Subject: Robot arm for unloading bottle blowers

We build end-of-line equipment for bottling plants. Operators still lift bottles off the blowers by hand, and we want to sell a six-axis robot arm with a suction gripper that does it. We expect to sell 1,500 a year.

The blower releases rows of five bottles, 104 mm apart, 1.2 m above the floor. They go onto a conveyor at 0.9 m, and each must land within 2 mm of its place. The arm must carry 10 kg, gripper included, at 1,420 mm reach to the wrist centre. The load's centre may lie 100 mm ahead of the tool face and 100 mm off its axis. To keep up, the three large axes need at least 170°/s and the wrist axes 360°/s. The arm must swing through at least 300°. Loose lines catch bottles, so we want no cables or hoses hanging outside the arm forward of the elbow.

Between the machines there is room for a bolted-down foot of 850 x 500 mm. Plants rearrange their lines, so a fork truck with 100 x 40 mm blades must be able to move the whole station, which may weigh 280 kg at most.

It runs three shifts in dusty air. Lubricant must be renewable without dismantling. It stands in a fenced cell and falls under ISO 10218-1. If the control fails, the large axes must still stop; parts may need replacing afterwards.

Our control cabinet stands up to 7 m away and supplies 200 V three-phase to the motors, 90 V to brakes, 5 V to encoders and 24 V for accessories. Plant air is 6 bar.

The station, without cabinet, should cost us no more than €15,000 to make. We have a general machine, gear, sheet-metal and welding shop with a paint line, and regular suppliers for castings, forgings, mouldings, extrusions and drive components.

# The design

**What the load asks of the joints**

The shoulder carries the worst load, with the arm stretched level. I set the links at 600 mm for the upper arm, 200 mm up to the forearm's line and 640 mm along it. With the shoulder 150 mm ahead of the vertical axis, the reach is 150 + 600 + √(200² + 640²) = 1,420 mm.

The load's centre then lies up to 1.49 m from the shoulder: 10 x 9.81 x 1.49 = 146 N m. I estimate the links at 14 kg for the upper arm, 22 for the elbow, 10 for the forearm and 3 for the wrist. At levers of about 0.3, 0.69, 1.04 and 1.3 m they add 330 N m, so J2 must hold about 475 N m.

A 5 N m motor through a 141:1 cycloidal reducer at 80% efficiency gives 560 N m. At 190°/s it turns at 4,470 rpm, within its 5,000. Peak torque is 1,400 N m. 

J1 uses the same motor at 127:1 for 490 N m and 210°/s. J3 needs about 170 N m and has 240.

I consider driving the elbow from the shoulder through a parallel link, which would take the J3 motor off the arm. J2 already holds the load with that motor in place, so the link would only add joints and crowd the harness. The motor stays on the elbow.

**Iron below, aluminium above**

In iron the upper arm's casting would weigh about 15 kg more. That alone would take J2 to about 520 N m and the station from 243 to about 258 kg, before the elbow and forearm are counted. So the castings beyond the shoulder are A356 aluminium, heat treated. The base is grey iron, where mass loads no joint.

These castings are hollow and closed in places, so they need sand cores, which rules out pressure die casting. Permanent moulds would suit some of them, but at 1,500 a year and €15,000 a station I prefer sand, whose patterns cost less than moulds. Faces that carry bearings or reducers get about 3 mm of stock and are milled.

The upper arm is 96 mm wide with 8 mm side walls. Even J2's peak torque gives only about 15 MPa at mid-length, so stiffness and castable walls set its size. Nine M10 screws hold it to the reducer. At about 48 kN each and a friction of 0.1 on a 41 mm radius they hold 1,770 N m. Steel plates under their heads spread that preload over the aluminium.

**A clear way through the middle**

A solid J1 reducer would be cheaper, but the harness would then sweep round the pedestal through 340°. I buy a hollow one and pass a fixed pipe through it, with a 39 mm acetal liner. The wires twist there over about 390 mm. At J2 and J3 the harness hangs in loops. It enters the forearm through the hollow J4 shaft, inside a 45 mm guide pipe.

J5 and J6 could have their motors in the wrist head, but these would block the passage and load J4 and J5. I put both 200 W motors in the forearm, beside the passage. Spur pairs and long hypoid pinions carry the drive forward inside a one-sided beam. The vacuum tubes run on the J4 axis and through the 45 mm J6 spindle. A grommet grips them between the J4 and J6 twists.

The load's moment about the wrist centre is 98 N x √(0.2² + 0.1²) = 22 N m. The reaction of J6's bevel drive can raise J5's share to 25 N m. J5 has 31 N m and J4 has 53. J6 sees 9.8 N m and has 19.

The high hypoid ratios sit near the joints, where they divide the play of the spur gears before them. Hypoid and bevel sets are bought, lapped in pairs and set with shims. The spur gears I make from tempered 42CrMo4, hobbed on ground bores or journals and then nitrided. Nothing is quenched after hobbing, so the teeth need no grinding, which serves the cost aim.

**When the control fails**

Urethane buffers are there to stop J1, J2 and J3 just past their working ranges. Each sits on a 20 mm steel pin in a bored socket. For a J2 blow I estimate 42 kN, 12 mm above the socket: 42,000 x 12 / 785 = 640 MPa in the pin, against about 1,100 at yield. At the 70 kN of the worst overrun it would be 1,070 MPa, too close to yield, so the crush pads named below have to lower the blow. The socket's rim sees an estimated 350 MPa, which would split grey iron. The turret is therefore ductile iron, which may yield there but is far less likely to split.

At J1 the buffer meets a mild-steel blade, 12 mm thick and 25 deep, bolted to the base. It is meant to bend and be replaced. Buffer and blade together take up 9.3° to each side, so the arm meets the blade at ±170.7°, just beyond its ±170°.

**The station**

The pedestal is 500 mm high, which puts the shoulder at 950 mm, between the two bottle heights. It is welded from S235 plate and 70 mm square tube. Its foot is 756 x 436 mm with eight M16 anchors. Two bent channels take the forks, with 158 x 74 mm clear inside.

The gripper is a 566 mm bar with five cups at 104 mm. An ejector on the elbow makes the vacuum. One connector at the rear of the base takes both cabinet cables. In the cabinet cable the encoders' 5 V has 2.5 mm² cores: 0.6 A over 14 m, out and back, loses 0.06 V.

**Assembly and service**

The J1 reducer is bolted to the turret on a bench, and the pair is lowered onto the base. J2, the upper arm and J3 follow. The elbow and the wrist are built as separate units. The forearm is bolted to the J4 shaft and the harness threaded into it. The upper arm's cover goes on with the harness tied to its back, and then the wrist unit closes the forearm's front. Oil and grease have screw plugs. The J4 motor hangs on a retainer with its own screws, so changing it leaves the gear setting alone.

**Check against the brief**

- 10 kg at 1,420 mm, with the offset load: met on rated torque at all six axes.
- Speed: met axis by axis, with 190°/s the slowest large axis and 400°/s the slowest wrist axis. Tilting J5 also turns J6's gears. At full J6 speed its motor has almost nothing left for J5 in the same sense, so the control must be set to slow such moves. With both axes at the 360°/s asked, J6's motor turns at 5,470 rpm, within its 6,000.
- Swing: met, 340° against 300°; the stronger J1 stop may take no more than the difference.
- Five bottles at 104 mm: met by the cups' pitch; their grip on the bottles is to be tested. Both bottle heights are within reach, 250 mm above and 50 mm below the shoulder.
- Placing within 2 mm: to be tested. Play in J6's hypoid and bevel gears alone is about 0.0054 rad, or ±0.6 mm at the outer cups.
- No loose lines forward of the elbow: met along the forearm, missed beyond it. The sleeved tubes cross a short open gap at J5, and short tubes run to the cups. A bellows must close the gap, and a cover on the bar must shut in the cup tubes. The cover's shape has to be worked out round the cup stems and against the wrist beam as J5 tilts. At full tilt the wrist's rear opening faces away from the forearm, too far round for a bellows, so J5's range must be cut to what a test shows it can follow.
- Foot: met, 756 x 436 mm, or 486 mm with the air gauge, which overhangs one side. On the same side, 890 mm hoses to the dump valve would hang about 270 mm past the plate, so they are 400 mm long and stay behind the gauge's face.
- Mass: met by estimate, 243 kg; to be weighed.
- Fork truck: blades fit. In a pocket, a blade could burst the air supply hose, so it leaves the station between the two.
- Lubricant: met through plugs. The wrist head's bevel gears share the beam's oil only through the bearings in the J5 hub, so the wrist housing has its own fill and drain plugs. With the forearm rolled 23°, the drain lies lowest. J4 is drained with the elbow turned over.
- Three shifts and dust: lip seals and O-rings are fitted; life is to be tested.
- Stops and ISO 10218-1: missed at J1, otherwise to be tested. In the worst J2 overrun, about 360 J, I expect the buffer's socket to give at about 70 kN and need repair. J3's buffer sits in aluminium, which needs the same test. Crush pads on the upper arm must soften both blows, sized with the motors still pushing, and cost J2 and J3 some travel. J1 is faster and brings more than 360 J, but its blade takes 235 x 25 x 12² / 4 = 211,500 N mm, or about 210 J in the one radian before the buffer slips over it. It must be thicker, to take the motor's push as well, and its foot wider to clear the screws, which costs some swing. The stop circuit, and a way to move the arm without drive power, have to be shown together with the cabinet.
- Cabinet and air: met. The motors take 200 V, the brakes 90 V, the valves 24 V and the ejector 6 bar. About 0.2 V is lost in all on the way to the wrist's encoders, which leaves 4.8 V, within the usual 5%.
- €15,000: not costed; the parts list must be priced before release. Sand castings, unground gears, bent sheet covers and bought reducers serve it.

The model that follows doesn't yet have the bellows and J5's shorter range, the cover over the cup tubes, the crush pads or the stronger J1 stop. I won't release it before they are in.

design.py (build123d, millimetres) builds the pieces and their assembly, and ends with product, the parts list, where each made piece names the folder of its shop programs. Its other words: bodies: what moves as one, the first standing still; joins: how the copies of a body hold; joints: a tree, each at 0 in the pose drawn; stops: copies that meet at the end of a range; couples: gears, screws, belts and cables; order: each copy with the way it comes from, and how far; show: about six seconds of the product at work; stands: false if it is held, hung or bolted down; mounted: what a wall, door or bench holds; yearly: how many are made in a year; spec: the ratings, loads, sizes and flows of such a product; drives: what moves each axis; tools: tool points with their payload; harnesses: wires and cables with their ends, holds and runs, cut to length. Part 1 of 5:

FILE: design.py
"""Six-axis hollow-wrist handling robot, 10 kg at 1420 mm, on its pedestal and with its vacuum bar."""
import math
from collections import namedtuple
from functools import cache

from build123d import *


# ================================================================ axes
PEDESTAL_H = 500
J2_X, J2_Z = 150, 450
UPPER_ARM, ELBOW_RISE, FOREARM, FLANGE = 600, 200, 640, 100
POSE = (-33, -21, -1, 0, 0, -7)
# Folded forward, J3 meets its buffer before the wrist beam can reach the turret or the J2 motor.
TRAVEL = ((-170, 170), (-90, 160), (-200, 85), (-190, 190), (-140, 140), (-270, 270))

FLOOR = Location()
FOOT = Pos(0, 0, PEDESTAL_H)
LINK1 = FOOT * Rot(0, 0, POSE[0])
LINK2 = LINK1 * Pos(J2_X, 0, J2_Z) * Rot(0, POSE[1], 0)
LINK3 = LINK2 * Pos(0, 0, UPPER_ARM) * Rot(0, POSE[2], 0)
LINK4 = LINK3 * Pos(0, 0, ELBOW_RISE) * Rot(POSE[3], 0, 0)
LINK5 = LINK4 * Pos(FOREARM, 0, 0) * Rot(0, POSE[4], 0)
LINK6 = LINK5 * Pos(FLANGE, 0, 0) * Rot(POSE[5], 0, 0)

X, Y, Z = Vector(1, 0, 0), Vector(0, 1, 0), Vector(0, 0, 1)
PLAN = Plane.XY  # sketches in (x, y), height z
SIDE = Plane.XZ  # sketches in (x, z), height to the right
AHEAD = Plane.YZ  # sketches in (y, z), height forward

DRAFT = math.tan(math.radians(1.5))
STOCK = 3  # on the machined faces of castings
LEAD = 0.5  # lead-in chamfer
BREAK = 0.5  # chamfer of the cut edges that a hand meets
SEAL_SLOPE = math.tan(math.radians(20))  # of a shaft's end that a seal's lip is pushed over
CORD, GROOVE_DEPTH, GROOVE_W = 1.5, 1.2, 2.3  # O-rings: squeezed 20%, grooves 64% full
SLOT_W = 2  # of O-ring grooves that aren't round: 74% full
SEAT_GRIP = 0.02  # N7 bearing seats; half of it under 20 across
PROUD, NIP = 2, 0.2  # a clamped outer ring stands proud of its seat and centres its retainer, which stays clear of the housing
SHIM = 0.5  # behind each hypoid ring and bevel gear; chosen at assembly to set the mesh
PITCH = {3: 0.5, 4: 0.7, 5: 0.8, 6: 1, 8: 1.25, 10: 1.5, 12: 1.75, 14: 1.5, 16: 2}  # coarse, but for M14
CLEAR = {3: 3.4, 4: 4.5, 5: 5.5, 6: 6.6, 8: 9, 10: 11, 12: 13.5, 16: 18}
HEAD = {3: 5.5, 4: 7, 5: 8.5, 6: 10, 8: 13, 10: 16, 12: 18, 16: 24}
SINK = {3: 6.5, 4: 8, 5: 10, 6: 11, 8: 15, 10: 18, 12: 20, 16: 34}
KEY = {3: 2.5, 4: 3, 5: 4, 6: 5, 8: 6, 10: 8, 12: 10, 16: 14}
PLUG_M, PLUG_PITCH, PLUG_REACH = 8, 1, 7  # DIN 908 screw plugs for oil and grease


# ================================================================ sketches and features
def ring(d, count, start=0, about=(0, 0)):
    """Points on a bolt circle."""
    return [polar(d / 2, start + 360 * k / count, about) for k in range(count)]


def polar(r, angle, about=(0, 0)):
    return about[0] + r * math.cos(math.radians(angle)), about[1] + r * math.sin(math.radians(angle))


def grid(us, vs):
    return [(u, v) for u in us for v in vs]


def on(plane, spots, height):
    return [plane.from_local_coords((u, v, height)) for u, v in spots]


def oblong(u0, u1, v0, v1, r=0):
    return [(u0, v0, r), (u1, v0, r), (u1, v1, r), (u0, v1, r)]


def disc(r):
    return oblong(-r, r, -r, r, r)


def octagon(half, cut, r=0, about=(0, 0), half_v=None):
    a, b = half, half_v or half
    corners = [(a, cut - b), (a, b - cut), (a - cut, b), (cut - a, b), (-a, b - cut), (-a, cut - b), (cut - a, -b), (a - cut, -b)]
    return [(about[0] + u, about[1] + v, r) for u, v in corners]


def both_sides(lower):
    """A symmetric outline from its corners below the u axis, left to right."""
    return [*lower, *[(u, -v, r) for u, v, r in reversed(lower) if v]]


def rounded(corners):
    """For each corner (u, v, radius) of an anticlockwise outline: start, middle and end of its arc, and its radius, negative if hollow."""
    arcs = []
    for k, (u, v, r) in enumerate(corners):
        here = Vector(u, v)
        back, forth = ((Vector(*corners[i % len(corners)][:2]) - here).normalized() for i in (k - 1, k + 1))
        half = math.radians(back.get_angle(forth)) / 2
        middle = here + (back + forth).normalized() * (r / math.sin(half) - r) if r else here
        arcs.append((here + back * (r / math.tan(half)), middle, here + forth * (r / math.tan(half)), math.copysign(r, forth.cross(back).Z)))
    return arcs


def outline(corners):
    arcs, edges = rounded(corners), []
    for (start, middle, end, r), following in zip(arcs, arcs[1:] + arcs[:1]):
        if r:
            edges.append(Edge.make_three_point_arc(start, middle, end))
        if (following[0] - end).length > 1e-6:
            edges.append(Edge.make_line(end, following[0]))
    return Wire(edges)


def inset(corners, by):
    moved = []
    for k, (u, v, r) in enumerate(corners):
        here = Vector(u, v)
        a = (here - Vector(*corners[k - 1][:2])).normalized()
        b = (Vector(*corners[(k + 1) % len(corners)][:2]) - here).normalized()
        there = here + Z.cross(a + b) * (by / (1 + a.dot(b)))
        moved.append((there.X, there.Y, r and max(r - math.copysign(1, a.cross(b).Z) * by, 0.5)))
    return moved


def lofted(plane, rows):
    """A body through rows of (height, outline), creased at each row."""
    return Solid.make_loft([plane.offset(h) * outline(corners) for h, corners in rows], ruled=True)


def slab(plane, corners, low, high, parting=0, edges=(0, 0)):
    """A cast body that leans in from the parting, with radii on its lower and upper edge."""
    levels = sorted({low, high, min(max(parting, low), high)})
    body = lofted(plane, [(h, inset(corners, abs(h - parting) * DRAFT)) for h in levels])
    for h, r in zip((low, high), edges):
        if r:
            body = body.fillet(r, [e for e in body.edges() if abs(plane.to_local_coords(e.center()).Z - h) < 1e-3])
    return body


def draft_ends(pull, u=(-800, 800), v=(-300, 300)):
    """Leans the end faces at u or v in from the parting."""
    add(slab(pull, oblong(*u, *v), -100, 100), mode=Mode.INTERSECT)


def pad(plane, corners, low, high, mode=Mode.ADD):
    extrude(plane.offset(low) * Face(outline(corners)), high - low, dir=plane.z_dir, mode=mode)


def boss(plane, spots, d, low, high, mode=Mode.ADD):
    add([Solid.make_cylinder(d / 2, high - low, Plane(p, z_dir=plane.z_dir)) for p in on(plane, spots, low)], mode=mode)


def spin(points, mode=Mode.ADD, plane=PLAN):
    """Revolves a section of (diameter, height) points about the plane's normal."""
    section = Face(Wire.make_polygon([(d / 2, 0, h) for d, h in points]))
    revolve(plane * section, Axis(plane.origin, plane.z_dir), mode=mode)


def hexagon(across, about=(0, 0)):
    return [(*p, 0) for p in ring(across / math.cos(math.radians(30)), 6, 0, about)]


# Machined features. "up" points from the metal to the spindle.
Bore = namedtuple("Bore", "at up d depth kind above fine", defaults=("drill", STOCK, 0))  # kind: drill, flat, bore, ream or tap; fine: a fine thread's pitch
Seat = namedtuple("Seat", "at up d height fit core", defaults=(False, 0))  # round pocket from its floor; "core" leaves a spigot
Flat = namedtuple("Flat", "plane corners level height fit", defaults=(False,))  # face or pocket; negative height: from behind
Groove = namedtuple("Groove", "plane corners level height")  # for an O-ring, along that outline
# Chamfer round a face; negative size: from behind; lobes: outlines that stand out of the first; start: the u where it begins, if it doesn't run all round
Bevel = namedtuple("Bevel", "plane corners level size lobes start", defaults=(BREAK, (), None))
Mouth = namedtuple("Mouth", "at up d size", defaults=(LEAD,))  # chamfer at the end of a bore
Bolts = namedtuple("Bolts", "at up m length grip")  # "at": where they enter the tapped piece
Feather = namedtuple("Feather", "shaft w h sunk start length")  # DIN 6885 A key, on +x of a shaft along z


def tapped(points, up, m, depth):
    core = round((m - PITCH[m]) * 20) / 20
    return [h for p in points for h in (Bore(p, up, core, depth + 2.5 * PITCH[m]), Bore(p, up, m, depth, "tap"))]


def threads_for(b):
    return tapped(b.at, b.up, b.m, b.length - b.grip + 2 * PITCH[b.m])


def holes_for(b, sunk=0, d=None):
    """Clearance holes, with a counterbore or spot face of that depth."""
    heads = [p + b.up * b.grip for p in b.at]
    return [Bore(p, b.up, CLEAR[b.m], b.grip + 0.5, above=0.5) for p in heads] + [Bore(p, b.up, d or SINK[b.m], 0, "flat", sunk) for p in heads if sunk]


def holes_from_behind(b, sunk):
    """The same, drilled from the joint face."""
    return [Bore(p, -b.up, CLEAR[b.m], b.grip + 3, above=0.5) for p in b.at] + holes_for(b, sunk)[len(b.at):]


def reamed(points, up, d, depth):
    return [h for p in points for h in (Bore(p, up, round(d - 0.3, 1), depth + 1), Bore(p, up, d, depth, "ream"))]


def bored(points, up, d, height, tool="bore"):
    """Deep bearing seats, from their floors: a flat drill, then the boring head or a reamer."""
    return [h for p in points for h in (Bore(p, up, round(d) - 0.5, int(tool == "ream"), "flat", height), Bore(p, up, d, 0, tool, height))]


def plug_holes(points, up, depth, tap=PLUG_REACH + 2 * PLUG_PITCH):
    """Ways for oil or grease, tapped for a screw plug."""
    return [h for p in points for h in (Bore(p, up, PLUG_M - PLUG_PITCH, depth), Bore(p, up, PLUG_M, tap, "tap", fine=PLUG_PITCH))]


def ring_groove(at, up, pilot, gap=0):
    """In a face, for the O-ring that goes round that pilot; gap: to the face that shuts it."""
    return Seat(at - up * (GROOVE_DEPTH - gap), up, pilot + 2 + 2 * GROOVE_W, GROOVE_DEPTH - gap, core=pilot + 2)


def both_bevels(plane, corners, low, high):
    return [Bevel(plane, corners, low, -BREAK), Bevel(plane, corners, high)]


def key_seat(key):
    return Flat(AHEAD, oblong(-key.w / 2, key.w / 2, key.start, key.start + key.length, key.w / 2), key.shaft / 2 - key.sunk, key.sunk + 1)


def keyway_depth(key):
    """From the axis."""
    return key.shaft / 2 - key.sunk + key.h + 0.3


def keyway(key, low, high):
    pad(PLAN, oblong(0, keyway_depth(key), -key.w / 2, key.w / 2), low, high, Mode.SUBTRACT)


def cutter(f):
    """The room that a machined feature takes."""
    if isinstance(f, Mouth):
        return Solid.make_cone(f.d / 2 + f.size, f.d / 2 - LEAD, f.size + LEAD, Plane(f.at, z_dir=-f.up))
    if isinstance(f, Flat):
        return Solid.extrude(f.plane.offset(f.level) * Face(outline(f.corners)), f.plane.z_dir * f.height)
    if isinstance(f, Groove):
        outer, inner = (cutter(Flat(f.plane, inset(f.corners, side * SLOT_W / 2), f.level, f.height)) for side in (-1, 1))
        return outer.cut(inner)
    if isinstance(f, Bevel):
        outlines, size = (f.corners, *f.lobes), abs(f.size)
        room = Part() + [cutter(Flat(f.plane, inset(corners, -3), f.level, -1.5 * f.size)) for corners in outlines]
        if f.start is not None:
            room = room.split(Plane(f.plane.from_local_coords((f.start, 0)), z_dir=f.plane.x_dir))
        return room - [lofted(f.plane, [(f.level - 2 * f.size, inset(corners, -size)), (f.level, inset(corners, size))]) for corners in outlines]
    if isinstance(f, Bore):
        point = f.d / 2 * math.tan(math.radians(20)) * (f.kind == "drill")
        section = [(0, f.above), (f.d, f.above), (f.d, -f.depth), (0, -f.depth - point)]
    elif f.core:
        top = [(f.core - 2 * LEAD, f.height), (f.core, f.height - LEAD)] if f.fit else [(f.core, f.height)]
        section = [(f.core, 0), (f.d, 0), (f.d, f.height), *top]
    else:
        top = [(f.d, f.height - LEAD), (f.d + 2 * LEAD, f.height)] if f.fit else [(f.d, f.height)]
        section = [(0, 0), (f.d, 0), *top, (0, f.height)]
    return Plane(f.at, z_dir=f.up) * Solid.revolve(Face(Wire.make_polygon([(d / 2, 0, h) for d, h in section])), 360, Axis.Z)


def machine(features):
    """Faces and seats first, then the holes."""
    for f in features:
        if not isinstance(f, Bore):
            add(cutter(f), mode=Mode.SUBTRACT)
    for kind in ("flat", "drill", "bore", "ream", "tap"):
        if holes := [cutter(f) for f in features if isinstance(f, Bore) and f.kind == kind]:
            add(holes, mode=Mode.SUBTRACT)


def casting(blank, cores, features):
    with BuildPart() as part:
        add(blank)
        for core in cores:
            add(core, mode=Mode.SUBTRACT)
        machine(features)
    return part.part


Plate = namedtuple("Plate", "plane corners low high features")


def milled(plate):
    with BuildPart() as part:
        pad(plate.plane, plate.corners, plate.low, plate.high)
        machine(plate.features)
    return part.part


# Steps of (diameter, up to z); grooves: (root diameter, middle, width); threads: (diameter, pitch, from the end, to);
# lead: chamfers of the outside; nose: the diameter that the top end tapers to, for a seal; mouths: radii at the bore's two ends
Round = namedtuple("Round", "start outside inside features grooves threads lead nose mouths", defaults=((), (), (), (), LEAD, 0, ()))


def stepped(start, steps, side, lead=LEAD):
    """The (diameter, z) points of a turned outside (side 1) or bore (-1), each standing edge chamfered."""
    points = []
    for k, (d, end) in enumerate(steps):
        low = steps[k - 1][1] if k else start
        first = k == 0 or side * (d - steps[k - 1][0]) > 2 * lead
        last = k == len(steps) - 1 or side * (d - steps[k + 1][0]) > 2 * lead
        points += [(d - 2 * lead * side, low), (d, low + lead)] if first else [(d, low)]
        points += [(d, end - lead), (d - 2 * lead * side, end)] if last else [(d, end)]
    return points


def outside_of(piece):
    points, (d, end) = stepped(piece.start, piece.outside, 1, piece.lead), piece.outside[-1]
    return [*points[:-2], (d, end - (d - piece.nose) / 2 / SEAL_SLOPE), (piece.nose, end)] if piece.nose else points


def turned(piece):
    ends, through = (piece.start, piece.outside[-1][1]), min((d for d, _ in piece.inside), default=0)
    bore = stepped(piece.start, piece.inside, -1) if through and not piece.mouths else [(through, z) for z in ends]
    with BuildPart() as part:
        spin(outside_of(piece) + bore[::-1])
        for k, radius in enumerate(piece.mouths):
            fillet(part.edges().filter_by(GeomType.CIRCLE).group_by(Axis.Z)[-k].sort_by(SortBy.RADIUS)[0], radius)
        for d, z, width in piece.grooves:
            spin([(d, z - width / 2), (2 * d, z - width / 2), (2 * d, z + width / 2), (d, z + width / 2)], Mode.SUBTRACT)
        machine(piece.features)
    return part.part


# Spur gears are of quenched and tempered bar. Their teeth are cut last, true to the ground bore or journals, and gas nitrided: no quench moves them
Gear = namedtuple("Gear", "module teeth low high blank backlash", defaults=(0.08,))


def tooth_gap(module, teeth, backlash):
    """The gap on +x of a 20 degree involute wheel."""
    pitch = module * teeth / 2
    base, root, tip = pitch * math.cos(math.radians(20)), pitch - 1.25 * module, pitch + 1.1 * module

    def involute(r):
        return math.degrees(math.tan(a := math.acos(min(base / r, 1))) - a)

    def half_gap(r):
        return 90 / teeth + math.degrees(backlash / 2 / pitch) + involute(r) - involute(pitch)

    foot = max(base, root)
    radii = [foot + (tip - foot) * k / 4 for k in range(5)]
    flanks = [[Vector(*polar(r, side * half_gap(r))) for r in radii] for side in (-1, 1)]
    roots = [Vector(*polar(root, side * half_gap(foot))) for side in (-1, 1)]
    edges = [*map(Edge.make_spline, flanks), Edge.make_line(*roots), Edge.make_three_point_arc(flanks[0][-1], (tip, 0), flanks[1][-1])]
    edges += [Edge.make_line(r, flank[0]) for r, flank in zip(roots, flanks) if root < base]
    return Face(Wire(edges))


def hobbed(gear):
    """It has a tooth on +x."""
    gap = Pos(0, 0, gear.low) * tooth_gap(gear.module, gear.teeth, gear.backlash)
    with BuildPart() as part:
        add(turned(gear.blank))
        extrude([gap.rotate(Axis.Z, 360 * (k + 0.5) / gear.teeth) for k in range(gear.teeth)], gear.high - gear.low, dir=Z, mode=Mode.SUBTRACT)
    return part.part


Sheet = namedtuple("Sheet", "t corners holes windows bends radius", defaults=((), (), (), 0))  # holes: (u, v, d); bends: (from, to, angle)


def bend_data(t, angle=90, radius=0):
    """Inner radius, k factor and allowance."""
    radius = radius or t
    k = 0.38 if radius <= t else 0.43
    return radius, k, math.radians(abs(angle)) * (radius + k * t)


def setback(t, radius=0):
    """From the outer face of a square flange back to its bend line in the flat."""
    radius, _, allowance = bend_data(t, 90, radius)
    return radius + t - allowance / 2


def drilled(spots, d):
    return [(u, v, d) for u, v in spots]


def folded(sheet, bevels=()):
    """The flat, then each bend, outermost first; the flange lies left of the bend's line."""
    with BuildPart() as part:
        pad(PLAN, sheet.corners, 0, sheet.t)
        for u, v, d in sheet.holes:
            boss(PLAN, [(u, v)], d, 0, sheet.t, Mode.SUBTRACT)
        for window in sheet.windows:
            pad(PLAN, window, 0, sheet.t, Mode.SUBTRACT)
        machine(bevels)
        for start, end, angle in sheet.bends:
            radius, _, allowance = bend_data(sheet.t, angle, sheet.radius)
            along = (Vector(end) - Vector(start)).normalized()
            out = Z.cross(along)
            root = Vector(start) - out * (allowance / 2)
            hinge = Axis(root + Z * (sheet.t + radius if angle > 0 else -radius), along * math.copysign(1, angle))
            stays = Compound(part.part.solid().split(Plane(root, z_dir=out), Keep.BOTTOM).solids())
            flange = Compound(part.part.solid().split(Plane(root + out * allowance, z_dir=out), Keep.TOP).solids())
            cuts = [f for f in stays.faces() if abs((f.center() - root).dot(out)) < 1e-4 and abs(f.normal_at().dot(out)) > 0.99]
            add(stays, mode=Mode.REPLACE)
            revolve(cuts, hinge, abs(angle))
            add(flange.translate(out * -allowance).rotate(hinge, abs(angle)))
    return part.part


def tie_slots(u, v, span, across=True):
    """Two slots that leave a bridge for a cable tie."""
    return [oblong(u + s - 2, u + s + 2, v - 4, v + 4, 1) if across else oblong(u - 4, u + 4, v + s - 2, v + s + 2, 1) for s in (-span / 2, span / 2)]


# ================================================================ standard parts
@cache
def make_screw(m, length):
    tip, edge = min(0.12 * m, 0.6), 0.09 * m
    with BuildPart() as part:
        spin([(0, -length), (m - 2 * tip, -length), (m, tip - length), (m, 0), (HEAD[m], 0), (HEAD[m], 0.9 * m), (HEAD[m] - 2 * edge, m), (0, m)])
        pad(PLAN, hexagon(KEY[m]), 0.45 * m, m, Mode.SUBTRACT)
    return part.part


def make_set_screw(m, length):
    tip = min(0.12 * m, 0.6)
    with BuildPart() as part:
        spin([(0, -length), (m - 2 * tip, -length), (m, tip - length), (m, 0), (0, 0)])
        pad(PLAN, hexagon(m / 2), -0.39 * length, 0, Mode.SUBTRACT)
    return part.part


def make_thin_nut(m, across):
    high, edge = m / 2, 0.75
    with BuildPart() as part:
        pad(PLAN, hexagon(across), 0, high)
        spin([(m, 0), (across, 0), (1.16 * across, edge), (1.16 * across, high - edge), (across, high), (m, high)], Mode.INTERSECT)
    return part.part


def make_lock_nut(m, face, d, high):
    slot = 2 + m // 10
    with BuildPart() as part:
        spin([(m, 0), (face, 0), (d, (d - face) / 4), (d, high), (m, high)])
        with PolarLocations(d / 2, 4):
            Box(4, slot, 2 * high, mode=Mode.SUBTRACT)
    return part.part


def make_key(key):
    with BuildPart() as part:
        pad(AHEAD, oblong(-key.w / 2, key.w / 2, 0, key.length, key.w / 2), 0, key.h)
    return part.part


def make_ring(bore, d, width):
    with BuildPart() as part:
        spin([(bore, 0), (d, 0), (d, width), (bore, width)])
    return part.part


def make_inner_ring(bore, d, width):
    return make_ring(bore, bore + 0.32 * (d - bore), width)


def make_outer_ring(bore, d, width):
    inside = bore + 0.32 * (d - bore) + 0.2
    with BuildPart() as part:
        spin([(inside, 0), (d - 0.6, 0), (d, 0.3), (d, width - 0.3), (d - 0.6, width), (inside, width)])
    return part.part


def make_lip_seal(bore, d, width):
    with BuildPart() as part:
        spin([(bore + 1, 0), (d, 0), (d, width), (d - 2.5, width), (d - 2.5, 1.5), (bore + 3, 1.5), (bore + 3, width - 0.5), (bore, width - 0.5), (bore, width - 2)])
    return part.part


def make_o_ring(bore, cord):
    with BuildPart() as part:
        Torus((bore + cord) / 2, cord / 2)
    return part.part


def make_laid_o_ring(corners):
    """As it lies in a groove along that outline."""
    path = outline(corners)
    with BuildPart() as part:
        sweep(Plane(path @ 0, z_dir=path % 0) * Face(Wire.make_circle(CORD / 2)), path)
    return part.part


def make_dowel(d, length):
    with BuildPart() as part:
        spin([(0, 0), (0.8 * d, 0), (d, 0.1 * d), (d, length - 0.1 * d), (0.8 * d, length), (0, length)])
    return part.part


def make_diamond_pin(d, length, shank):
    """Its shank is m6, for a reamed hole in iron; its head is relieved to two lands, on y."""
    tight, head, land = d + 0.01, d - 0.02, 1
    with BuildPart() as part:
        pad(PLAN, both_sides([(-0.4 * d, 0, 0), (-land / 2, -head / 2, 0), (land / 2, -head / 2, 0), (0.4 * d, 0, 0)]), shank, length)
        spin([(0, shank), (head, shank), (head, length - 1), (head - 2, length), (0, length)], Mode.INTERSECT)
        spin([(0, 0), (0.8 * d, 0), (tight, 0.1 * d), (tight, shank), (0, shank)])
    return part.part


def make_cell():
    with BuildPart() as part:
        spin([(0, 0), (13.5, 0), (14.3, 0.5), (14.3, 48.6), (13.5, 49.1), (5.1, 49.1), (5.1, 50.3), (0, 50.3)])
    return part.part


def make_oil_plug():
    """With its sealing ring, whose underside is at z = 0."""
    with BuildPart() as part:
        spin([(0, -PLUG_REACH), (PLUG_M - 2 * LEAD, -PLUG_REACH), (PLUG_M, LEAD - PLUG_REACH), (PLUG_M, 0), (11.5, 0), (11.5, 1), (12, 1), (12, 3.5), (11, 4), (0, 4)])
        pad(PLAN, hexagon(4), 0.5, 4, Mode.SUBTRACT)
    return part.part


# A buffer is struck on its side: its plain pin takes the blow in a bored socket, and the stud below only keeps it there. It is renewed after a crash
BUFFER_D, BUFFER_H, BUFFER_PIN, BUFFER_SUNK, BUFFER_M, BUFFER_STUD = 32, 20, 20, 25, 10, 12


def make_buffer():
    pin, tip = BUFFER_PIN - 0.02, -BUFFER_SUNK - BUFFER_STUD
    with BuildPart() as part:
        spin([(0, tip), (BUFFER_M - 2, tip), (BUFFER_M, tip + 1), (BUFFER_M, -BUFFER_SUNK), (pin - 2, -BUFFER_SUNK), (pin, 1 - BUFFER_SUNK), (pin, 0),
              (BUFFER_D, 0), (BUFFER_D, BUFFER_H - 3), (BUFFER_D - 5, BUFFER_H), (0, BUFFER_H)])
        pad(PLAN, hexagon(KEY[BUFFER_M]), BUFFER_H - 6, BUFFER_H, Mode.SUBTRACT)
    return part.part


def buffer_holes(points, up):
    floors = [p - up * BUFFER_SUNK for p in points]
    return bored(floors, up, BUFFER_PIN, BUFFER_SUNK) + tapped(floors, up, BUFFER_M, BUFFER_STUD + 3)


def make_eye_bolt():
    with BuildPart() as part:
        spin([(0, -13), (8, -13), (8, 0), (20, 0), (20, 3), (13, 7), (0, 7)])
        with Locations(Pos(0, 0, 18) * Rot(0, 90, 0)):
            Torus(14, 3.5)
    return part.part


FITTING_H = 18


def make_fitting():
    with BuildPart() as part:
        spin([(2.5, -4), (5, -4), (5, 0), (10, 0), (10, 15), (8, 15), (8, 16), (11, 16), (11, FITTING_H), (2.5, FITTING_H)])
    return part.part


# ================================================================ servo motors: flange face at z = 0, shaft along +z
Motor = namedtuple("Motor", "side pilot pcd m flange length cap shaft reach")
MAIN_MOTOR = Motor(130, 110, 145, 8, 12, 155, 33, 22, 45)  # J1 and J2
J3_MOTOR = Motor(90, 80, 100, 6, 9, 120, 26, 14, 30)
J4_MOTOR = Motor(60, 50, 70, 5, 7, 98, 20, 11, 25)
WRIST_MOTOR = Motor(40, 30, 46, 3, 5, 84, 16, 8, 26)  # J5 and J6
MOTOR_KEY = {22: 6, 14: 5, 11: 4}  # DIN 6885 key widths; the wrist motors' shafts are plain, for a clamp
TAPPED_SHAFTS = (22, 14)
MOTOR_SEAL_Z = -2


def motor_bolts(motor, plane, length):
    return Bolts(on(plane, ring(motor.pcd, 4, 45), 0), -plane.z_dir, motor.m, length, motor.flange)


def motor_sockets(motor):
    """Mouth and way out of the power socket and of the encoder socket."""
    if motor is WRIST_MOTOR:
        return [(Vector(motor.side / 2 + 4, y, -40), -Z) for y in (-7, 6.5)]
    return [(Vector(motor.side / 2 + 12, y, 16 - motor.length), X) for y in (-0.1 * motor.side - 4, 0.1 * motor.side + 7)]


def motor_stack(motor):
    """Where the front bearing, the winding, the rear bearing and the brake begin and end"""
    return [(-round(a * motor.length), -round(b * motor.length)) for a, b in ((0.12, 0.04), (0.62, 0.18), (0.76, 0.68), (0.96, 0.78))]


def make_stator(motor):
    half, seat = motor.side / 2, 2.2 * motor.shaft
    front, winding, rear, brake = motor_stack(motor)
    with BuildPart() as part:
        pad(PLAN, oblong(-half, half, -half, half, 0.1 * motor.side), -motor.flange, 0)
        pad(PLAN, octagon(half, 0.62 * half, 0.04 * motor.side), -motor.length, -motor.flange)
        spin([(0, 0), (motor.pilot - 0.04, 0), (motor.pilot - 0.04, 2.5), (motor.pilot - 1, 3), (0, 3)])
        if motor is WRIST_MOTOR:
            pad(PLAN, oblong(half - 10, half + 8, -13, 13, 1), -40, -22)
        else:
            for (mouth, _), d in zip(motor_sockets(motor), (18, 13)):
                boss(AHEAD, [(mouth.Y, mouth.Z)], d, half * 0.6, mouth.X)
        room, gap = 0.82 * motor.side, 0.46 * motor.side + 1
        boss(PLAN, [(0, 0)], motor.shaft + 14, MOTOR_SEAL_Z, 3, Mode.SUBTRACT)
        spin([(0, 3), (motor.shaft + 4.4, 3), (motor.shaft + 4.4, front[1]), (seat, front[1]), (seat, front[0]), (room, front[0]), (room, winding[1]),
              (gap, winding[1]), (gap, winding[0]), (room, winding[0]), (room, rear[1]), (seat, rear[1]), (seat, brake[1]), (room, brake[1]),
              (room, -motor.length), (0, -motor.length)], Mode.SUBTRACT)
        boss(PLAN, ring(motor.pcd, 4, 45), CLEAR[motor.m], -motor.flange, 0, Mode.SUBTRACT)
        spin([(motor.pilot + 2, 0), (motor.pilot + 6.4, 0), (motor.pilot + 6.4, -1.2), (motor.pilot + 2, -1.2)], Mode.SUBTRACT)  # O-ring groove
    return part.part


def make_rotor(motor):
    _, winding, _, _ = motor_stack(motor)
    journal, drum, r = motor.shaft + 4, 0.46 * motor.side, motor.shaft / 2
    with BuildPart() as part:
        spin([(0, motor.reach), (motor.shaft - 1, motor.reach), (motor.shaft, motor.reach - LEAD), (motor.shaft, 5), (journal, 5), (journal, winding[1]),
              (drum, winding[1]), (drum, winding[0]), (journal, winding[0]), (journal, -motor.length - 8), (0, -motor.length - 8)])
        if key := MOTOR_KEY.get(motor.shaft):
            pad(AHEAD, oblong(-key / 2, key / 2, 9, motor.reach - 3, key / 2), r - 2, r + 0.4 * key)
        if motor.shaft in TAPPED_SHAFTS:
            boss(PLAN, [(0, 0)], 6, motor.reach - 20, motor.reach, Mode.SUBTRACT)
    return part.part


def make_motor_seal(motor):
    return make_lip_seal(motor.shaft + 4, motor.shaft + 14, 5)


def make_motor_bearing(motor):
    low, high = motor_stack(motor)[0]
    return make_ring(motor.shaft + 4.06, 2.2 * motor.shaft, high - low)


def make_brake(motor):
    """Spring-applied: magnet pot, armature with friction disc, end plate."""
    low, high = motor_stack(motor)[3]
    d, bore, step = 0.78 * motor.side, motor.shaft + 4.4, (high - low) / 6
    with BuildPart() as part:
        spin([(bore, low), (d, low), (d, low + step), (0.8 * d, low + step), (0.8 * d, low + 2 * step), (d, low + 2 * step), (d, high), (bore, high)])
    return part.part


def make_encoder(motor):
    back = -motor.length
    with BuildPart() as part:
        spin([(motor.shaft + 4.4, back + 2), (0.82 * motor.side, back + 2), (0.82 * motor.side, back), (0.52 * motor.side, back),
              (0.52 * motor.side, back - motor.cap + 5), (0, back - motor.cap + 5), (0, back - 9), (motor.shaft + 4.4, back - 9)])
    return part.part


def make_encoder_cap(motor):
    half, back = motor.side / 2, -motor.length
    rim, crown = octagon(half, 0.62 * half, 0.04 * motor.side), octagon(0.72 * half, 0.4 * half, 0.08 * motor.side)
    with BuildPart() as part:
        add(lofted(PLAN, [(back - 0.25 * motor.cap, inset(rim, 0.03 * motor.side)), (back - 0.15 * motor.cap, rim), (back, rim)]))
        add(lofted(PLAN, [(back - motor.cap, inset(crown, 0.05 * motor.side)), (back - 0.86 * motor.cap, inset(crown, 0.015 * motor.side)), (back - 1, crown)]))
        boss(PLAN, ring(0.86 * motor.side, 4, 45), 0.06 * motor.side, back - 0.36 * motor.cap, back - 1)
        boss(PLAN, [(0, 0)], 0.58 * motor.side, back - motor.cap + 3, back, Mode.SUBTRACT)
    return part.part


# ================================================================ cycloidal reducers: the case's mounting face at z = 0, the carrier's face above
Reducer = namedtuple("Reducer", "d flange pilot depth bore hub proud pcd m bolts hub_pcd hub_m hollow cranks lobes")
J1_REDUCER = Reducer(212, 51, 174, 5, 168, 140, 6, 194, 8, 24, 112, 10, 56, 110, 51)
J2_REDUCER = Reducer(166, 34, 132, 32, 124, 100, 8, 149, 6, 16, 82, 10, 40, 62, 39)
J3_REDUCER = Reducer(132, 22, 100, 28, 94, 84, 8, 117, 5, 16, 65, 8, 28, 50, 39)
CRANK_THROW = 1.2  # insides of the reducers
# The J1 case is tapped where the turret's deck is free, and counterbored where the cheek and the motor stand; a pin lies under the pinion
J1_TAPPED, J1_SUNK, J1_PINNED = ([polar(J1_REDUCER.pcd / 2, a) for a in angles] for angles in ((-45, *range(60, 196, 15)), (-150, -135, -75, -60, *range(-30, 46, 15)), (-105,)))


CLUSTERS, CLUSTER = (60, 180, 300), (-24, 0, 24)  # a carrier has three clusters of three bolts, between the cranks
HUB_DOWELS = {J2_REDUCER: (8, polar(28, CLUSTERS[1])), J3_REDUCER: (6, polar(22, CLUSTERS[1]))}  # size and place: they keep the mastering
DOWEL_SUNK = 8


def carrier_spots(r):
    return [polar(r.hub_pcd / 2, middle + spread) for middle in CLUSTERS for spread in CLUSTER]


def reducer_stack(r):
    """Faces of the carrier's two plates: outer and inner of the lower one, inner and outer of the upper one."""
    low = 2 if r is J1_REDUCER else 1 - r.depth
    return low, low + 11, r.flange - 13, r.flange + r.proud


def make_reducer_case(r):
    _, low, high, _ = reducer_stack(r)
    with BuildPart() as part:
        spin([(r.bore, -r.depth), (r.pilot - 1, -r.depth), (r.pilot - 0.04, LEAD - r.depth), (r.pilot - 0.04, 0), (r.pilot + 2, 0), (r.pilot + 2, 1.2),
              (r.pilot + 6.4, 1.2), (r.pilot + 6.4, 0), (r.d, 0), (r.d, r.flange - 1), (r.d - 2, r.flange), (r.bore, r.flange)])
        boss(PLAN, ring(r.bore + 0.6, r.lobes + 1, 2), 3, low, high)  # the ring of pins
        sunk = J1_SUNK if r is J1_REDUCER else ring(r.pcd, r.bolts)
        boss(PLAN, sunk, CLEAR[r.m], 0, r.flange, Mode.SUBTRACT)
        boss(PLAN, sunk, SINK[r.m], r.flange - r.m - 1, r.flange, Mode.SUBTRACT)
        if r is J1_REDUCER:
            boss(PLAN, J1_TAPPED, r.m, 0, 20, Mode.SUBTRACT)
            boss(PLAN, J1_PINNED, 6.02, 0, 9, Mode.SUBTRACT)
    return part.part


def make_reducer_carrier(r):
    bottom, low, high, top = reducer_stack(r)
    race = r.bore - 12
    with BuildPart() as part:
        spin([(r.hollow, bottom), (race, bottom), (race, low), (r.hollow, low)])
        spin([(r.hollow, high), (race, high), (race, r.flange), (r.hub - 0.04, r.flange), (r.hub - 0.04, top - LEAD), (r.hub - 1, top), (r.hollow, top)])
        boss(PLAN, ring(r.cranks, 3, 60), 0.15 * r.bore, low, high)
        boss(PLAN, ring(r.cranks, 3), 10, bottom, top - 2, Mode.SUBTRACT)
        boss(PLAN, carrier_spots(r), r.hub_m, top - 17, top, Mode.SUBTRACT)
        if r is J1_REDUCER:  # seat of the centre gear's bearing
            boss(PLAN, [(0, 0)], 78 - SEAT_GRIP, bottom, bottom + 10, Mode.SUBTRACT)
            boss(PLAN, [(0, 0)], 72, bottom, low, Mode.SUBTRACT)
        else:
            dowel, spot = HUB_DOWELS[r]
            boss(PLAN, ring(r.cranks, 3), crank_gear(r) + 2, top - 9, top, Mode.SUBTRACT)
            boss(PLAN, [spot], dowel, top - DOWEL_SUNK, top, Mode.SUBTRACT)
    return part.part


def crank_gear(r):
    return round(0.5 * r.cranks) + 1 if r is not J1_REDUCER else 30


def sun_gear(r):
    return r.cranks - crank_gear(r) - 0.6


def make_crank(r):
    bottom, low, high, top = reducer_stack(r)
    gear = bottom - 11 if r is J1_REDUCER else top - 8.5
    with BuildPart() as part:
        boss(PLAN, [(0, 0)], 10, min(bottom, gear), top - 2)
        boss(PLAN, [(CRANK_THROW, 0)], 16, low + 0.5, (low + high) / 2)
        boss(PLAN, [(-CRANK_THROW, 0)], 16, (low + high) / 2, high - 0.5)
        boss(PLAN, [(0, 0)], crank_gear(r), gear, gear + 7)
    return part.part


def make_cycloid_disc(r, side):
    _, low, high, _ = reducer_stack(r)
    tip, centre = r.bore / 2 - 1.4 - CRANK_THROW, (side * CRANK_THROW, 0)
    floor, thick = low + 0.5 if side > 0 else (low + high) / 2 + 0.25, (high - low) / 2 - 0.75
    valleys, tips = ring(2 * tip - 4 * CRANK_THROW, r.lobes, 0, centre), ring(2 * tip, r.lobes, 180 / r.lobes, centre)
    with BuildPart() as part:
        with BuildSketch(PLAN.offset(floor)):
            with BuildLine():
                for k in range(r.lobes):
                    ThreePointArc(valleys[k], tips[k], valleys[(k + 1) % r.lobes])
            make_face()
        extrude(amount=thick)
        boss(PLAN, [(0, 0)], r.hollow, floor, floor + thick, Mode.SUBTRACT)
        boss(PLAN, ring(r.cranks, 3, 0, centre), 16, floor, floor + thick, Mode.SUBTRACT)
        boss(PLAN, ring(r.cranks, 3, 60, centre), 0.15 * r.bore + 3, floor, floor + thick, Mode.SUBTRACT)
    return part.part


def make_main_bearing(r):
    return make_ring(r.bore - 11.94, r.bore, 10)


def make_input_gear(r, motor, tip):
    """Comes with the reducer; in the motor's frame, keyed to its shaft."""
    key, hub = MOTOR_KEY[motor.shaft], motor.shaft + 12
    with BuildPart() as part:
        spin([(motor.shaft, 5), (hub, 5), (hub, motor.reach + 5), (20, motor.reach + 8), (20, tip - 7), (sun_gear(r), tip - 7), (sun_gear(r), tip),
              (11, tip), (11, tip - 7), (6.6, tip - 7), (6.6, motor.reach + 1), (motor.shaft, motor.reach + 1)])
        pad(PLAN, oblong(0, motor.shaft / 2 + 0.45 * key, -key / 2, key / 2), 5, motor.reach + 1, Mode.SUBTRACT)
    return part.part


# ================================================================ bought gear sets of the wrist axes
# High-ratio hypoids. The pinion is a cylinder, so its place along its axis needs no setting. Seen on the ring's teeth it comes from -x, "offset" toward +y.
Hypoid = namedtuple("Hypoid", "teeth starts pitch d offset inner outer")  # pitch and d: of the pinion; inner and outer: across the ring's teeth
J4_HYPOID = Hypoid(60, 1, 3.75, 15, 32, 100, 126)
J5_HYPOID = Hypoid(50, 1, 2.85, 12, 20, 68, 84)
J6_HYPOID = Hypoid(38, 2, 3.15, 10, -15, 46, 59)
ADDENDUM, DEDENDUM = 0.3, 0.36  # x pitch
FLANK_SLOPE, LAPPED_PLAY = math.tan(math.radians(25)), 0.03
BEVEL_MODULE, BEVEL_TEETH = 2.1, (20, 34)


def mesh_reach(h):
    """Along the pinion, from the middle of the mesh to the ring's axis."""
    return math.sqrt(((h.inner + h.outer) / 4) ** 2 - h.offset ** 2)


def half_gap_at(h, height):
    """Half the width of a tooth gap, that far above the pitch line."""
    return h.pitch / 4 + h.starts * LAPPED_PLAY / 2 + height * FLANK_SLOPE


def ring_teeth(h, plane):
    """Cuts a hypoid ring's gaps about their pitch plane; they run along involutes, one of them through the middle of the mesh."""
    base = h.teeth * h.pitch / math.hypot(2 * math.pi, 2 * h.starts * h.pitch / h.d)
    radii = (h.inner / 2 - 0.3, (h.inner + h.outer) / 4, h.outer / 2 + 0.3)

    def unwound(r):
        return math.copysign(math.tan(a := math.acos(base / r)) - a, h.offset)

    def level(height):
        middle, half = math.atan2(h.offset, -mesh_reach(h)) + unwound(radii[1]), 2 * math.pi * half_gap_at(h, height) / (h.teeth * h.pitch)
        a, b = ([(*polar(r, math.degrees(middle - unwound(r) + side * half)), height) for r in radii] for side in (-1, 1))
        return Wire([Edge.make_three_point_arc(*a), Edge.make_line(a[2], b[2]), Edge.make_three_point_arc(*b[::-1]), Edge.make_line(b[0], a[0])])

    gap = Solid.make_loft([level(-DEDENDUM * h.pitch), level(DEDENDUM * h.pitch)], ruled=True)
    add([plane * gap.rotate(Axis.Z, 360 * k / h.teeth) for k in range(h.teeth)], mode=Mode.SUBTRACT)


def pinion_head(h, mesh, low, high):
    """A hypoid pinion's wound teeth, one of them on +x at the height of the mesh."""
    lead, left = h.starts * h.pitch, h.offset > 0
    section = [(h.d / 2 + height, 0, side * half_gap_at(h, height)) for height, side in ((k * DEDENDUM * h.pitch, side) for k, side in ((-1, -1), (1, -1), (1, 1), (-1, 1)))]
    turn = Solid.sweep(Face(Wire.make_polygon(section)), Edge.make_helix(lead, lead, h.d / 2, lefthand=left), is_frenet=True)
    with BuildPart() as head:
        boss(PLAN.rotated((0, 0, 50)), [(0, 0)], h.d + 2 * ADDENDUM * h.pitch, low, high)
        for k in range(math.floor((low - mesh - lead) / h.pitch), math.ceil((high - mesh) / h.pitch)):
            add(Pos(0, 0, mesh + (k + 0.5) * h.pitch) * turn, mode=Mode.SUBTRACT)
    return head.part


def bevel_teeth(teeth, mate, first):
    """Cuts the gaps of a straight bevel gear whose cone has its apex at the origin; first: the angle of one gap."""
    heel = Vector(teeth, 0, mate) * (BEVEL_MODULE / 2)
    unrolled = teeth * heel.length / heel.Z  # teeth of the wheel that the back cone unrolls to
    ends = [Plane(heel * k, x_dir=(mate, 0, -teeth), z_dir=heel).location * Pos(-unrolled * BEVEL_MODULE * k / 2) * tooth_gap(BEVEL_MODULE * k, unrolled, LAPPED_PLAY) for k in (0.75, 1.1)]
    gap = Solid.make_loft([end.outer_wire() for end in ends], ruled=True)
    add([gap.rotate(Axis.Z, first + 360 * k / teeth) for k in range(teeth)], mode=Mode.SUBTRACT)


# ================================================================ pedestal
FLOOR_T, TOP_T, TOP_HALF = 20, 25, 168
LEG, LEG_WALL, LEG_R, LEG_AT = 70, 5, 7, 110
LEG_LENGTH, RAIL_LENGTH, RAIL_Z = PEDESTAL_H - TOP_T - FLOOR_T, 2 * LEG_AT - LEG, 160
POCKET_W, POCKET_H, POCKET_L, POCKET_T, POCKET_R, POCKET_AT = 170, 80, 400, 6, 8, 239
ANCHORS = grid((-110, 110), (-192, 192)) + grid((-352, 352), (-115, 115))
FOOT_H, FOOT_BOLT = 24, 116
BASE_BOLTS = Bolts(on(PLAN, grid((-FOOT_BOLT, FOOT_BOLT), (-FOOT_BOLT, FOOT_BOLT)), 0), Z, 16, 50, FOOT_H + 3)
FILTER_AT, AIR_Z = (-27, -TOP_HALF - 40), -32
FILTER_BOLTS = Bolts(on(SIDE, grid((FILTER_AT[0] - 46, FILTER_AT[0] + 46), (-TOP_T / 2,)), TOP_HALF), -Y, 6, 20, 8)

FLOOR_PLATE = Sheet(FLOOR_T, octagon(378, 46, 3, half_v=218), drilled(ANCHORS, 20))
FLOOR_PLATE_EDGES = [Bevel(PLAN, FLOOR_PLATE.corners, FLOOR_T)]
HOSE_HOLE = 60
TOP_PLATE = Sheet(TOP_T, octagon(TOP_HALF, 28, 3), [(0, 0, HOSE_HOLE)])
TOP_PLATE_EDGES = [*both_bevels(PLAN, TOP_PLATE.corners, -TOP_T, 0), Mouth(Z * 0, Z, HOSE_HOLE, BREAK), Mouth(-Z * TOP_T, -Z, HOSE_HOLE, BREAK)]
TOP_PLATE_CUTS = tapped(BASE_BOLTS.at, Z, 16, TOP_T + 4) + threads_for(FILTER_BOLTS)
POCKET_BEND = POCKET_W / 2 - setback(POCKET_T, POCKET_R)
POCKET_FLAT = POCKET_BEND + POCKET_H - setback(POCKET_T, POCKET_R)
FORK_POCKET = Sheet(POCKET_T, oblong(-POCKET_FLAT, POCKET_FLAT, -POCKET_L / 2, POCKET_L / 2), radius=POCKET_R,
                    bends=[((s * POCKET_BEND, s * POCKET_L / 2), (s * POCKET_BEND, -s * POCKET_L / 2), 90) for s in (1, -1)])
POCKET_SIDE = [(POCKET_W / 2, 0, POCKET_R + POCKET_T), (POCKET_W / 2, POCKET_H, 0), (POCKET_W / 2 - POCKET_T, POCKET_H, 0), (POCKET_W / 2 - POCKET_T, POCKET_T, POCKET_R)]
POCKET_EDGES = both_bevels(SIDE, [*POCKET_SIDE, *[(-u, v, r) for u, v, r in reversed(POCKET_SIDE)]], -POCKET_L / 2, POCKET_L / 2)


def make_floor_plate():
    with BuildPart() as part:
        add(folded(FLOOR_PLATE))
        machine(FLOOR_PLATE_EDGES + threads_for(DUMP_BOLTS))
    return part.part


def make_top_plate():
    with BuildPart() as part:
        add(PLAN.offset(-TOP_T) * folded(TOP_PLATE))
        machine(TOP_PLATE_EDGES + TOP_PLATE_CUTS)
    return part.part


def make_fork_pocket():
    with BuildPart() as part:
        add(folded(FORK_POCKET))
        machine(POCKET_EDGES)
    return part.part


def box_section(length):
    with BuildPart() as part:
        with BuildSketch():
            RectangleRounded(LEG, LEG, LEG_R)
            RectangleRounded(LEG - 2 * LEG_WALL, LEG - 2 * LEG_WALL, LEG_R - LEG_WALL, mode=Mode.SUBTRACT)
        extrude(amount=length)
        machine([vent(length)])
    return part.part


def vent(length):
    return Bore(Vector(0, LEG / 2, length - 30), Y, 4, LEG_WALL + 1)  # lets the air out during welding


def make_leg():
    return box_section(LEG_LENGTH)


def make_rail():
    return box_section(RAIL_LENGTH)


def make_anchor():
    """Drawn down to the floor's face."""
    with BuildPart() as part:
        spin([(0, -FLOOR_T), (16, -FLOOR_T), (16, 0), (46, 0), (46, 5), (30, 5), (30, 8), (25, 8), (25, 23), (22, 25), (0, 25)])
        pad(PLAN, hexagon(14), 15, 25, Mode.SUBTRACT)
    return part.part


# Air preparation unit, in the frame of the robot's foot
REGULATOR_AT, GAUGE_AT = (88, FILTER_AT[1]), (80, AIR_Z + 4)
PORT, PORT_PITCH, PORT_DEPTH = 21, 1.814, 12  # G1/2
AIR_IN, AIR_OUT = (-102, FILTER_AT[1], -66), (137, FILTER_AT[1], -152)


def make_filter_head():
    x, y = FILTER_AT
    with BuildPart() as part:
        pad(PLAN, oblong(x - 55, x + 55, y - 40, y + 40, 5), -50, -4)
        boss(AHEAD, [(y, AIR_Z)], 12, x - 55, x + 55, Mode.SUBTRACT)
        for start in (x - 55, x + 55 - PORT_DEPTH):
            boss(AHEAD, [(y, AIR_Z)], PORT, start, start + PORT_DEPTH, Mode.SUBTRACT)
        boss(PLAN, [FILTER_AT], 56, -50, AIR_Z + 8, Mode.SUBTRACT)
        boss(PLAN, [FILTER_AT], 10, AIR_Z, -4, Mode.SUBTRACT)
        machine(holes_for(FILTER_BOLTS, 80))
    return part.part


def make_filter_bowl():
    with BuildPart() as part:
        spin([(50, -40), (56, -40), (56, -50), (84, -50), (84, -78), (74, -84), (72, -268), (60, -280), (14, -282), (14, -300), (0, -300), (0, -275), (64, -265), (66, -54), (50, -54)],
             plane=Plane((*FILTER_AT, 0)))
        boss(PLAN, ring(73, 8, 10, FILTER_AT), 7, -170, -78)
    return part.part


def make_filter_indicator():
    x, y = FILTER_AT
    lid = oblong(x - 55, x + 55, y - 40, y + 38, 12)
    with BuildPart() as part:
        add(lofted(PLAN, [(-4, lid), (6, lid), (16, inset(lid, 10))]))
        pad(SIDE, [(x - 38, 14, 0), (x + 38, 14, 0), (x + 38, 74, 32), (x - 38, 74, 32)], -y - 22, -y + 22)
        boss(PLAN, [FILTER_AT], 10, -14, -4)
    return part.part

def make_indicator_dial():
    x, y = FILTER_AT
    with BuildPart() as part:
        pad(SIDE, [(x - 24, 32, 3), (x + 24, 32, 3), (x + 24, 64, 22), (x - 24, 64, 22)], 22 - y, 23.5 - y)
    return part.part


def make_regulator():
    x, y = REGULATOR_AT
    with BuildPart() as part:
        spin([(0, 18), (34, 18), (36, 0), (50, -4), (50, -70), (30, -100), (24, -118), (8, -118), (8, -140), (0, -140)], plane=Plane((x, y, 0)))
        boss(AHEAD, [(y, -132)], 5, x - 28, x + 28)
        boss(AHEAD, [(y, AIR_Z)], 27, FILTER_AT[0] + 55, AIR_OUT[0] - 15)
        boss(AHEAD, [(y, AIR_Z)], PORT, FILTER_AT[0] + 45, x)
        boss(SIDE, [GAUGE_AT], 16, -y, 30 - y)
        boss(SIDE, [GAUGE_AT], 10, -y, 30 - y, Mode.SUBTRACT)
        boss(AHEAD, [(y, AIR_Z)], 12, FILTER_AT[0] + 45, AIR_OUT[0], Mode.SUBTRACT)
        boss(AHEAD, [(y, AIR_Z)], PORT, AIR_OUT[0] - 15 - PORT_DEPTH, AIR_OUT[0], Mode.SUBTRACT)
    return part.part


GAUGE = Plane((GAUGE_AT[0], FILTER_AT[1] - 30, GAUGE_AT[1]), x_dir=X, z_dir=-Y)


def make_gauge_case():
    with BuildPart() as part:
        spin([(0, -10), (10, -10), (10, 0), (68, 0), (68, 20), (76, 22), (76, 28), (72, 30), (62, 30), (62, 24), (0, 24)], plane=GAUGE)
    return part.part


def make_gauge_dial():
    with BuildPart() as part:
        spin([(3, 24), (62, 24), (62, 26), (3, 26)], plane=GAUGE)
        with BuildSketch(GAUGE.offset(26)):
            with PolarLocations(26, 11, -45, 297):
                Rectangle(6, 1)
        extrude(amount=-0.5, mode=Mode.SUBTRACT)
    return part.part


def make_gauge_needle():
    with BuildPart() as part:
        pad(GAUGE, [(5, -9, 0), (8, -6, 0), (-17, 19, 0)], 26, 27)
        spin([(0, 24), (3, 24), (3, 26), (7, 26), (7, 28), (0, 28)], plane=GAUGE)
    return part.part


def make_air_elbow(mouth, toward):
    x, y, z = mouth
    with BuildPart() as part:
        pad(PLAN, oblong(x - 13, x + 13, y - 13, y + 13, 3), AIR_Z - 20, AIR_Z + 16)
        boss(AHEAD, [(y, AIR_Z)], PORT, min(x, toward), max(x, toward))
        boss(PLAN, [(x, y)], 16, z, AIR_Z)
        if mouth is AIR_OUT:  # the quick coupling
            pad(PLAN, hexagon(22, (x, y)), z + 14, z + 72)
        boss(PLAN, [(x, y)], 6, z, AIR_Z, Mode.SUBTRACT)
        boss(AHEAD, [(y, AIR_Z)], 12, min(x - 4, toward), max(x + 4, toward), Mode.SUBTRACT)
    return part.part


DUMP_BOLTS = Bolts(on(PLAN, grid((-48, 34), (-95,)), FLOOR_T), Z, 6, 20, 8)
DUMP_IN, DUMP_OUT = Vector(-16, -160, 82), Vector(-7, -62, 108)  # each between two ports


def make_dump_valve():
    with BuildPart() as part:
        pad(PLAN, oblong(-56, 42, -125, -65, 5), FLOOR_T, FLOOR_T + 8)
        pad(PLAN, oblong(-40, 26, -146, -45, 6), FLOOR_T + 8, 96)
        boss(SIDE, [(-7, 52)], 38, 146, 168)
        boss(SIDE, [(DUMP_IN.X + s, DUMP_IN.Z) for s in (-8, 8)], 14, 146, -DUMP_IN.Y)
        boss(PLAN, [(DUMP_OUT.X + s, DUMP_OUT.Y) for s in (-8, 8)], 14, 96, DUMP_OUT.Z)
        machine(holes_for(DUMP_BOLTS))
    return part.part


# ================================================================ base, in the frame of the foot
BASE_TOP, DRUM_TOP, CEILING, REAR = 215, 209, 188, -113
J1_FACE = 268  # where the turret sits on the reducer's case
J1_SEAT = Plane((0, 0, J1_FACE), x_dir=X, z_dir=-Z)
J1_HUB = J1_FACE - J1_REDUCER.flange - J1_REDUCER.proud
J1_HUB_BOLTS = Bolts(on(J1_SEAT, carrier_spots(J1_REDUCER), J1_FACE - J1_HUB), -Z, 10, 35, 21)
PIPE_FOOT = J1_HUB - 9
HUB_SEAL, PIPE_SEAL = 86, 52
PIPE_BOLTS = Bolts(on(PLAN, ring(68, 4, 45), PIPE_FOOT), Z, 4, 10, 4)
PANEL_T, PANEL_SPOTS = 4, grid((-63, 63), (40, 111, 182))
PANEL_BOLTS = Bolts(on(AHEAD, PANEL_SPOTS, REAR), -X, 5, 10, PANEL_T)
LUG_T, TOOTHED_T = 1, 0.6  # each earth screw clamps a ring terminal on a toothed washer, which bites through to the metal
EARTH_BOLTS = Bolts(on(AHEAD, grid((80,), (66, 140)), REAR), -X, 5, 10, LUG_T + TOOTHED_T)  # for the earth lead, and the panel's strap
# New J1 grease goes in at the base's rear and through the pipe's flange into the sump, rises through the reducer, and leaves at the turret's deck
GREASE_R = 36
GREASE_INLET = Vector(REAR, GREASE_R, 197)
GREASE_WAY = [*plug_holes([GREASE_INLET], -X, 55), Bore(GREASE_INLET + X * 55, -X, 6, 57)]
STAY_SPOTS = grid((92,), (-10, 10))
STAY_BOLTS = Bolts(on(PLAN, STAY_SPOTS, CEILING + 2), -Z, 5, 12, 4)
FOOT_HALF, DRUM_HALF = 141.5, 124
FOOT_OUTLINE = both_sides([(-FOOT_HALF, -FOOT_HALF, 24), (-62, -FOOT_HALF, 20), (-42, -120, 10), (42, -120, 10), (62, -FOOT_HALF, 20), (FOOT_HALF + 2, -FOOT_HALF, 24)])
DRUM = both_sides([(-121, -88, 22), (-62, -DRUM_HALF, 60), (70, -DRUM_HALF, 100), (FOOT_HALF + 2.4, -46, 80)])
DRUM_ROOM = both_sides([(-102, -80, 22), (-56, -114, 50), (66, -114, 90), (134, -42, 70)])
NAME_AT, NAME_FACE = (-5, 127), Plane((0, -DRUM_HALF, -STOCK), x_dir=X, z_dir=(0, -1, DRAFT))
NAME_SPOTS = grid((NAME_AT[0] - 32, NAME_AT[0] + 32), (NAME_AT[1],))
NAME_BOLTS = Bolts(on(NAME_FACE, NAME_SPOTS, 0), NAME_FACE.z_dir, 3, 6, 1.5)
NAME_PLATE = Sheet(1.5, oblong(NAME_AT[0] - 38, NAME_AT[0] + 38, NAME_AT[1] - 19, NAME_AT[1] + 19, 14), drilled(NAME_SPOTS, CLEAR[3]))
# The J1 stop lies in a slot of the lug on the base's front; the turret's buffer passes over its foot and meets its blade.
# The blade is long and soft: an overrun bends it, which spares the castings, and it is then renewed
STOP_R, STOP_FLOOR, STOP_HALF, BLADE_HALF, LUG_TOP = 136, 218, 32, 6, 232
STOP_FOOT_T, STOP_SUNK = 10, 3
BLADE_ROOT = STOP_FLOOR + STOP_FOOT_T
STOP_BOLTS = Bolts(on(PLAN, grid((125,), (-20, 20)), STOP_FLOOR), Z, 12, 25, STOP_FOOT_T - STOP_SUNK)
J1_STOP = Plate(AHEAD, [(-STOP_HALF, STOP_FLOOR, 1), (STOP_HALF, STOP_FLOOR, 1), (STOP_HALF, BLADE_ROOT, 2), (BLADE_HALF, BLADE_ROOT, 4.5), (BLADE_HALF, J1_FACE - 4, 2),
                        (-BLADE_HALF, J1_FACE - 4, 2), (-BLADE_HALF, BLADE_ROOT, 4.5), (-STOP_HALF, BLADE_ROOT, 2)], 114, 139, holes_for(STOP_BOLTS, STOP_SUNK + 1, 19))

CROWN_R = 108.5  # the raised face under the J1 reducer
BASE_CUTS = [
    Flat(PLAN, oblong(-190, 190, -190, 190, 32), 0, -5),
    Flat(PLAN, oblong(FOOT_HALF, 170, -150, 150, 11), 92, -96),  # the reference face
    Seat(Z * BASE_TOP, Z, 222, 5), Bevel(PLAN, disc(CROWN_R), BASE_TOP),
    Flat(PLAN, oblong(96, 160, -STOP_HALF - 0.2, STOP_HALF + 0.2, 11), STOP_FLOOR, 16, True),
    Seat(Z * J1_HUB, Z, J1_REDUCER.hub, BASE_TOP - J1_HUB, True),
    Seat(Z * PIPE_FOOT, Z, 82, J1_HUB - PIPE_FOOT, True),
    Seat(Z * (CEILING - 2), Z, 50, 18),
    ring_groove(Z * J1_HUB, Z, HUB_SEAL), ring_groove(Z * PIPE_FOOT, Z, PIPE_SEAL),
    Flat(AHEAD, oblong(-110, 110, 29, 230, 20), REAR, -10),
    Flat(AHEAD, oblong(-53, 53, 42, 172, 12), -94, -22),
    Bore(Vector(88, 0, CEILING + 2), -Z, 50, 0, "flat"),
    *holes_from_behind(BASE_BOLTS._replace(grip=FOOT_H), 6), *holes_from_behind(J1_HUB_BOLTS, 4),
    *threads_for(PIPE_BOLTS), *threads_for(PANEL_BOLTS), *threads_for(STAY_BOLTS), *threads_for(EARTH_BOLTS), *threads_for(STOP_BOLTS),
    Bore(Vector(0, GREASE_R, PIPE_FOOT), Z, 8, PIPE_FOOT + 4 - GREASE_INLET.Z, "flat"),
]


@cache
def base_blank():
    with BuildPart() as lug:
        add(slab(PLAN, inset(DRUM, 1), CEILING, LUG_TOP + 10, -STOCK))
        pad(AHEAD, [(-100, 195, 0), (100, 195, 0), (44, LUG_TOP, 20), (-44, LUG_TOP, 20)], 40, 160, Mode.INTERSECT)
        spin([(0, 190), (223, 190), (226, LUG_TOP + 5), (0, LUG_TOP + 5)], Mode.SUBTRACT)
    with BuildPart() as part:
        add(slab(PLAN, DRUM, -STOCK, DRUM_TOP, -STOCK, (0, 9)))
        add(slab(PLAN, FOOT_OUTLINE, -STOCK, FOOT_H + 2, -STOCK, (0, 5)))
        spin([(0, 200), (2 * CROWN_R + 1, 200), (2 * CROWN_R, BASE_TOP + STOCK), (0, BASE_TOP + STOCK)])
        add(lug.part)
    return part.part


def base_cores():
    return [slab(PLAN, DRUM_ROOM, -STOCK, CEILING, -STOCK, (0, 10))]


def make_base():
    return casting(base_blank(), base_cores(), BASE_CUTS + threads_for(NAME_BOLTS) + GREASE_WAY)


def make_j1_stop():
    return milled(J1_STOP)


def make_name_plate():
    return folded(NAME_PLATE)


# The pipe's top is the hardened and ground track of the J1 seal. The harness twists in a pressed-in liner with round mouths
PIPE_TRACK, PIPE_BORE, TRACK_FOOT, PIPE_TOP = 52, 45, 300, 326
CABLE_PIPE = Round(PIPE_FOOT, [(81.95, PIPE_FOOT + 4), (PIPE_TRACK + 0.8, TRACK_FOOT), (PIPE_TRACK, PIPE_TOP)], [(PIPE_BORE, PIPE_TOP)],
                   [*[Bore(p, -Z, CLEAR[4], 5) for p in PIPE_BOLTS.at], *[Bore(p, -Z, 6, 5) for p in on(PLAN, ring(2 * GREASE_R, 4), PIPE_FOOT)]], nose=48.5)
PIPE_LINER = Round(PIPE_FOOT - 6, [(PIPE_BORE - 0.4, PIPE_TOP - 30), (PIPE_BORE + 0.2, PIPE_TOP), (PIPE_TRACK - 2, PIPE_TOP + 5)], [(39, PIPE_TOP + 5)], mouths=(2, 4))


def make_cable_pipe():
    return turned(CABLE_PIPE)


def make_pipe_liner():
    return turned(PIPE_LINER)


# Hangs from the base's ceiling and holds the harness below the J1 twist
CABLE_STAY = Sheet(4, oblong(-91, 102, -17, 17, 4), drilled(STAY_SPOTS, CLEAR[5]), tie_slots(-80, 0, 18, False), [((u, -17), (u, 17), 45) for u in (-11, 76)])


def make_cable_stay():
    return folded(CABLE_STAY)


# Connector panel: sketched in (y, z), its inner face on the base
PANEL = AHEAD.offset(REAR - PANEL_T)
SOCKET_AT, BATTERY_AT, BOARD_AT = (-28, 106), (30, 82), (25, 118)
SOCKET_SPOTS = grid((SOCKET_AT[0] - 16, SOCKET_AT[0] + 16), (SOCKET_AT[1] - 51.5, SOCKET_AT[1] + 51.5))  # heavy-duty bulkhead housing, size 16 B
SOCKET_BOLTS = Bolts(on(PANEL, SOCKET_SPOTS, 0), -X, 4, 8, 4)
BATTERY_SPOTS = grid((BATTERY_AT[0],), (BATTERY_AT[1] - 35, BATTERY_AT[1] + 35))
BATTERY_BOLTS = Bolts(on(PANEL, BATTERY_SPOTS, 0), -X, 4, 8, 4)
BATTERY_LEAD, BATTERY_RIM, LID_TOP = (BATTERY_AT[0], BATTERY_AT[1] - 22), -54.3, -60
LID_SPOTS = ring(42, 2, 90, BATTERY_AT)  # a spigot centres the lid, and two screws in brass inserts hold it against the cells' contacts
LID_BOLTS, LID_THREAD = Bolts(on(PANEL, LID_SPOTS, BATTERY_RIM), -X, 4, 12, BATTERY_RIM - LID_TOP), 8
LID_SEAT, LID_SPIGOT_D, LID_SPIGOT_H = Plane(PANEL.from_local_coords((*BATTERY_AT, BATTERY_RIM)), z_dir=X), 5.5, 3
BOARD_W, BOARD_H, BOARD_T, BOARD_LIFT = 48, 92, 1.6, 10  # encoder supply and battery board
BOARD_HOLES = grid((-19, 19), (-41, 41))
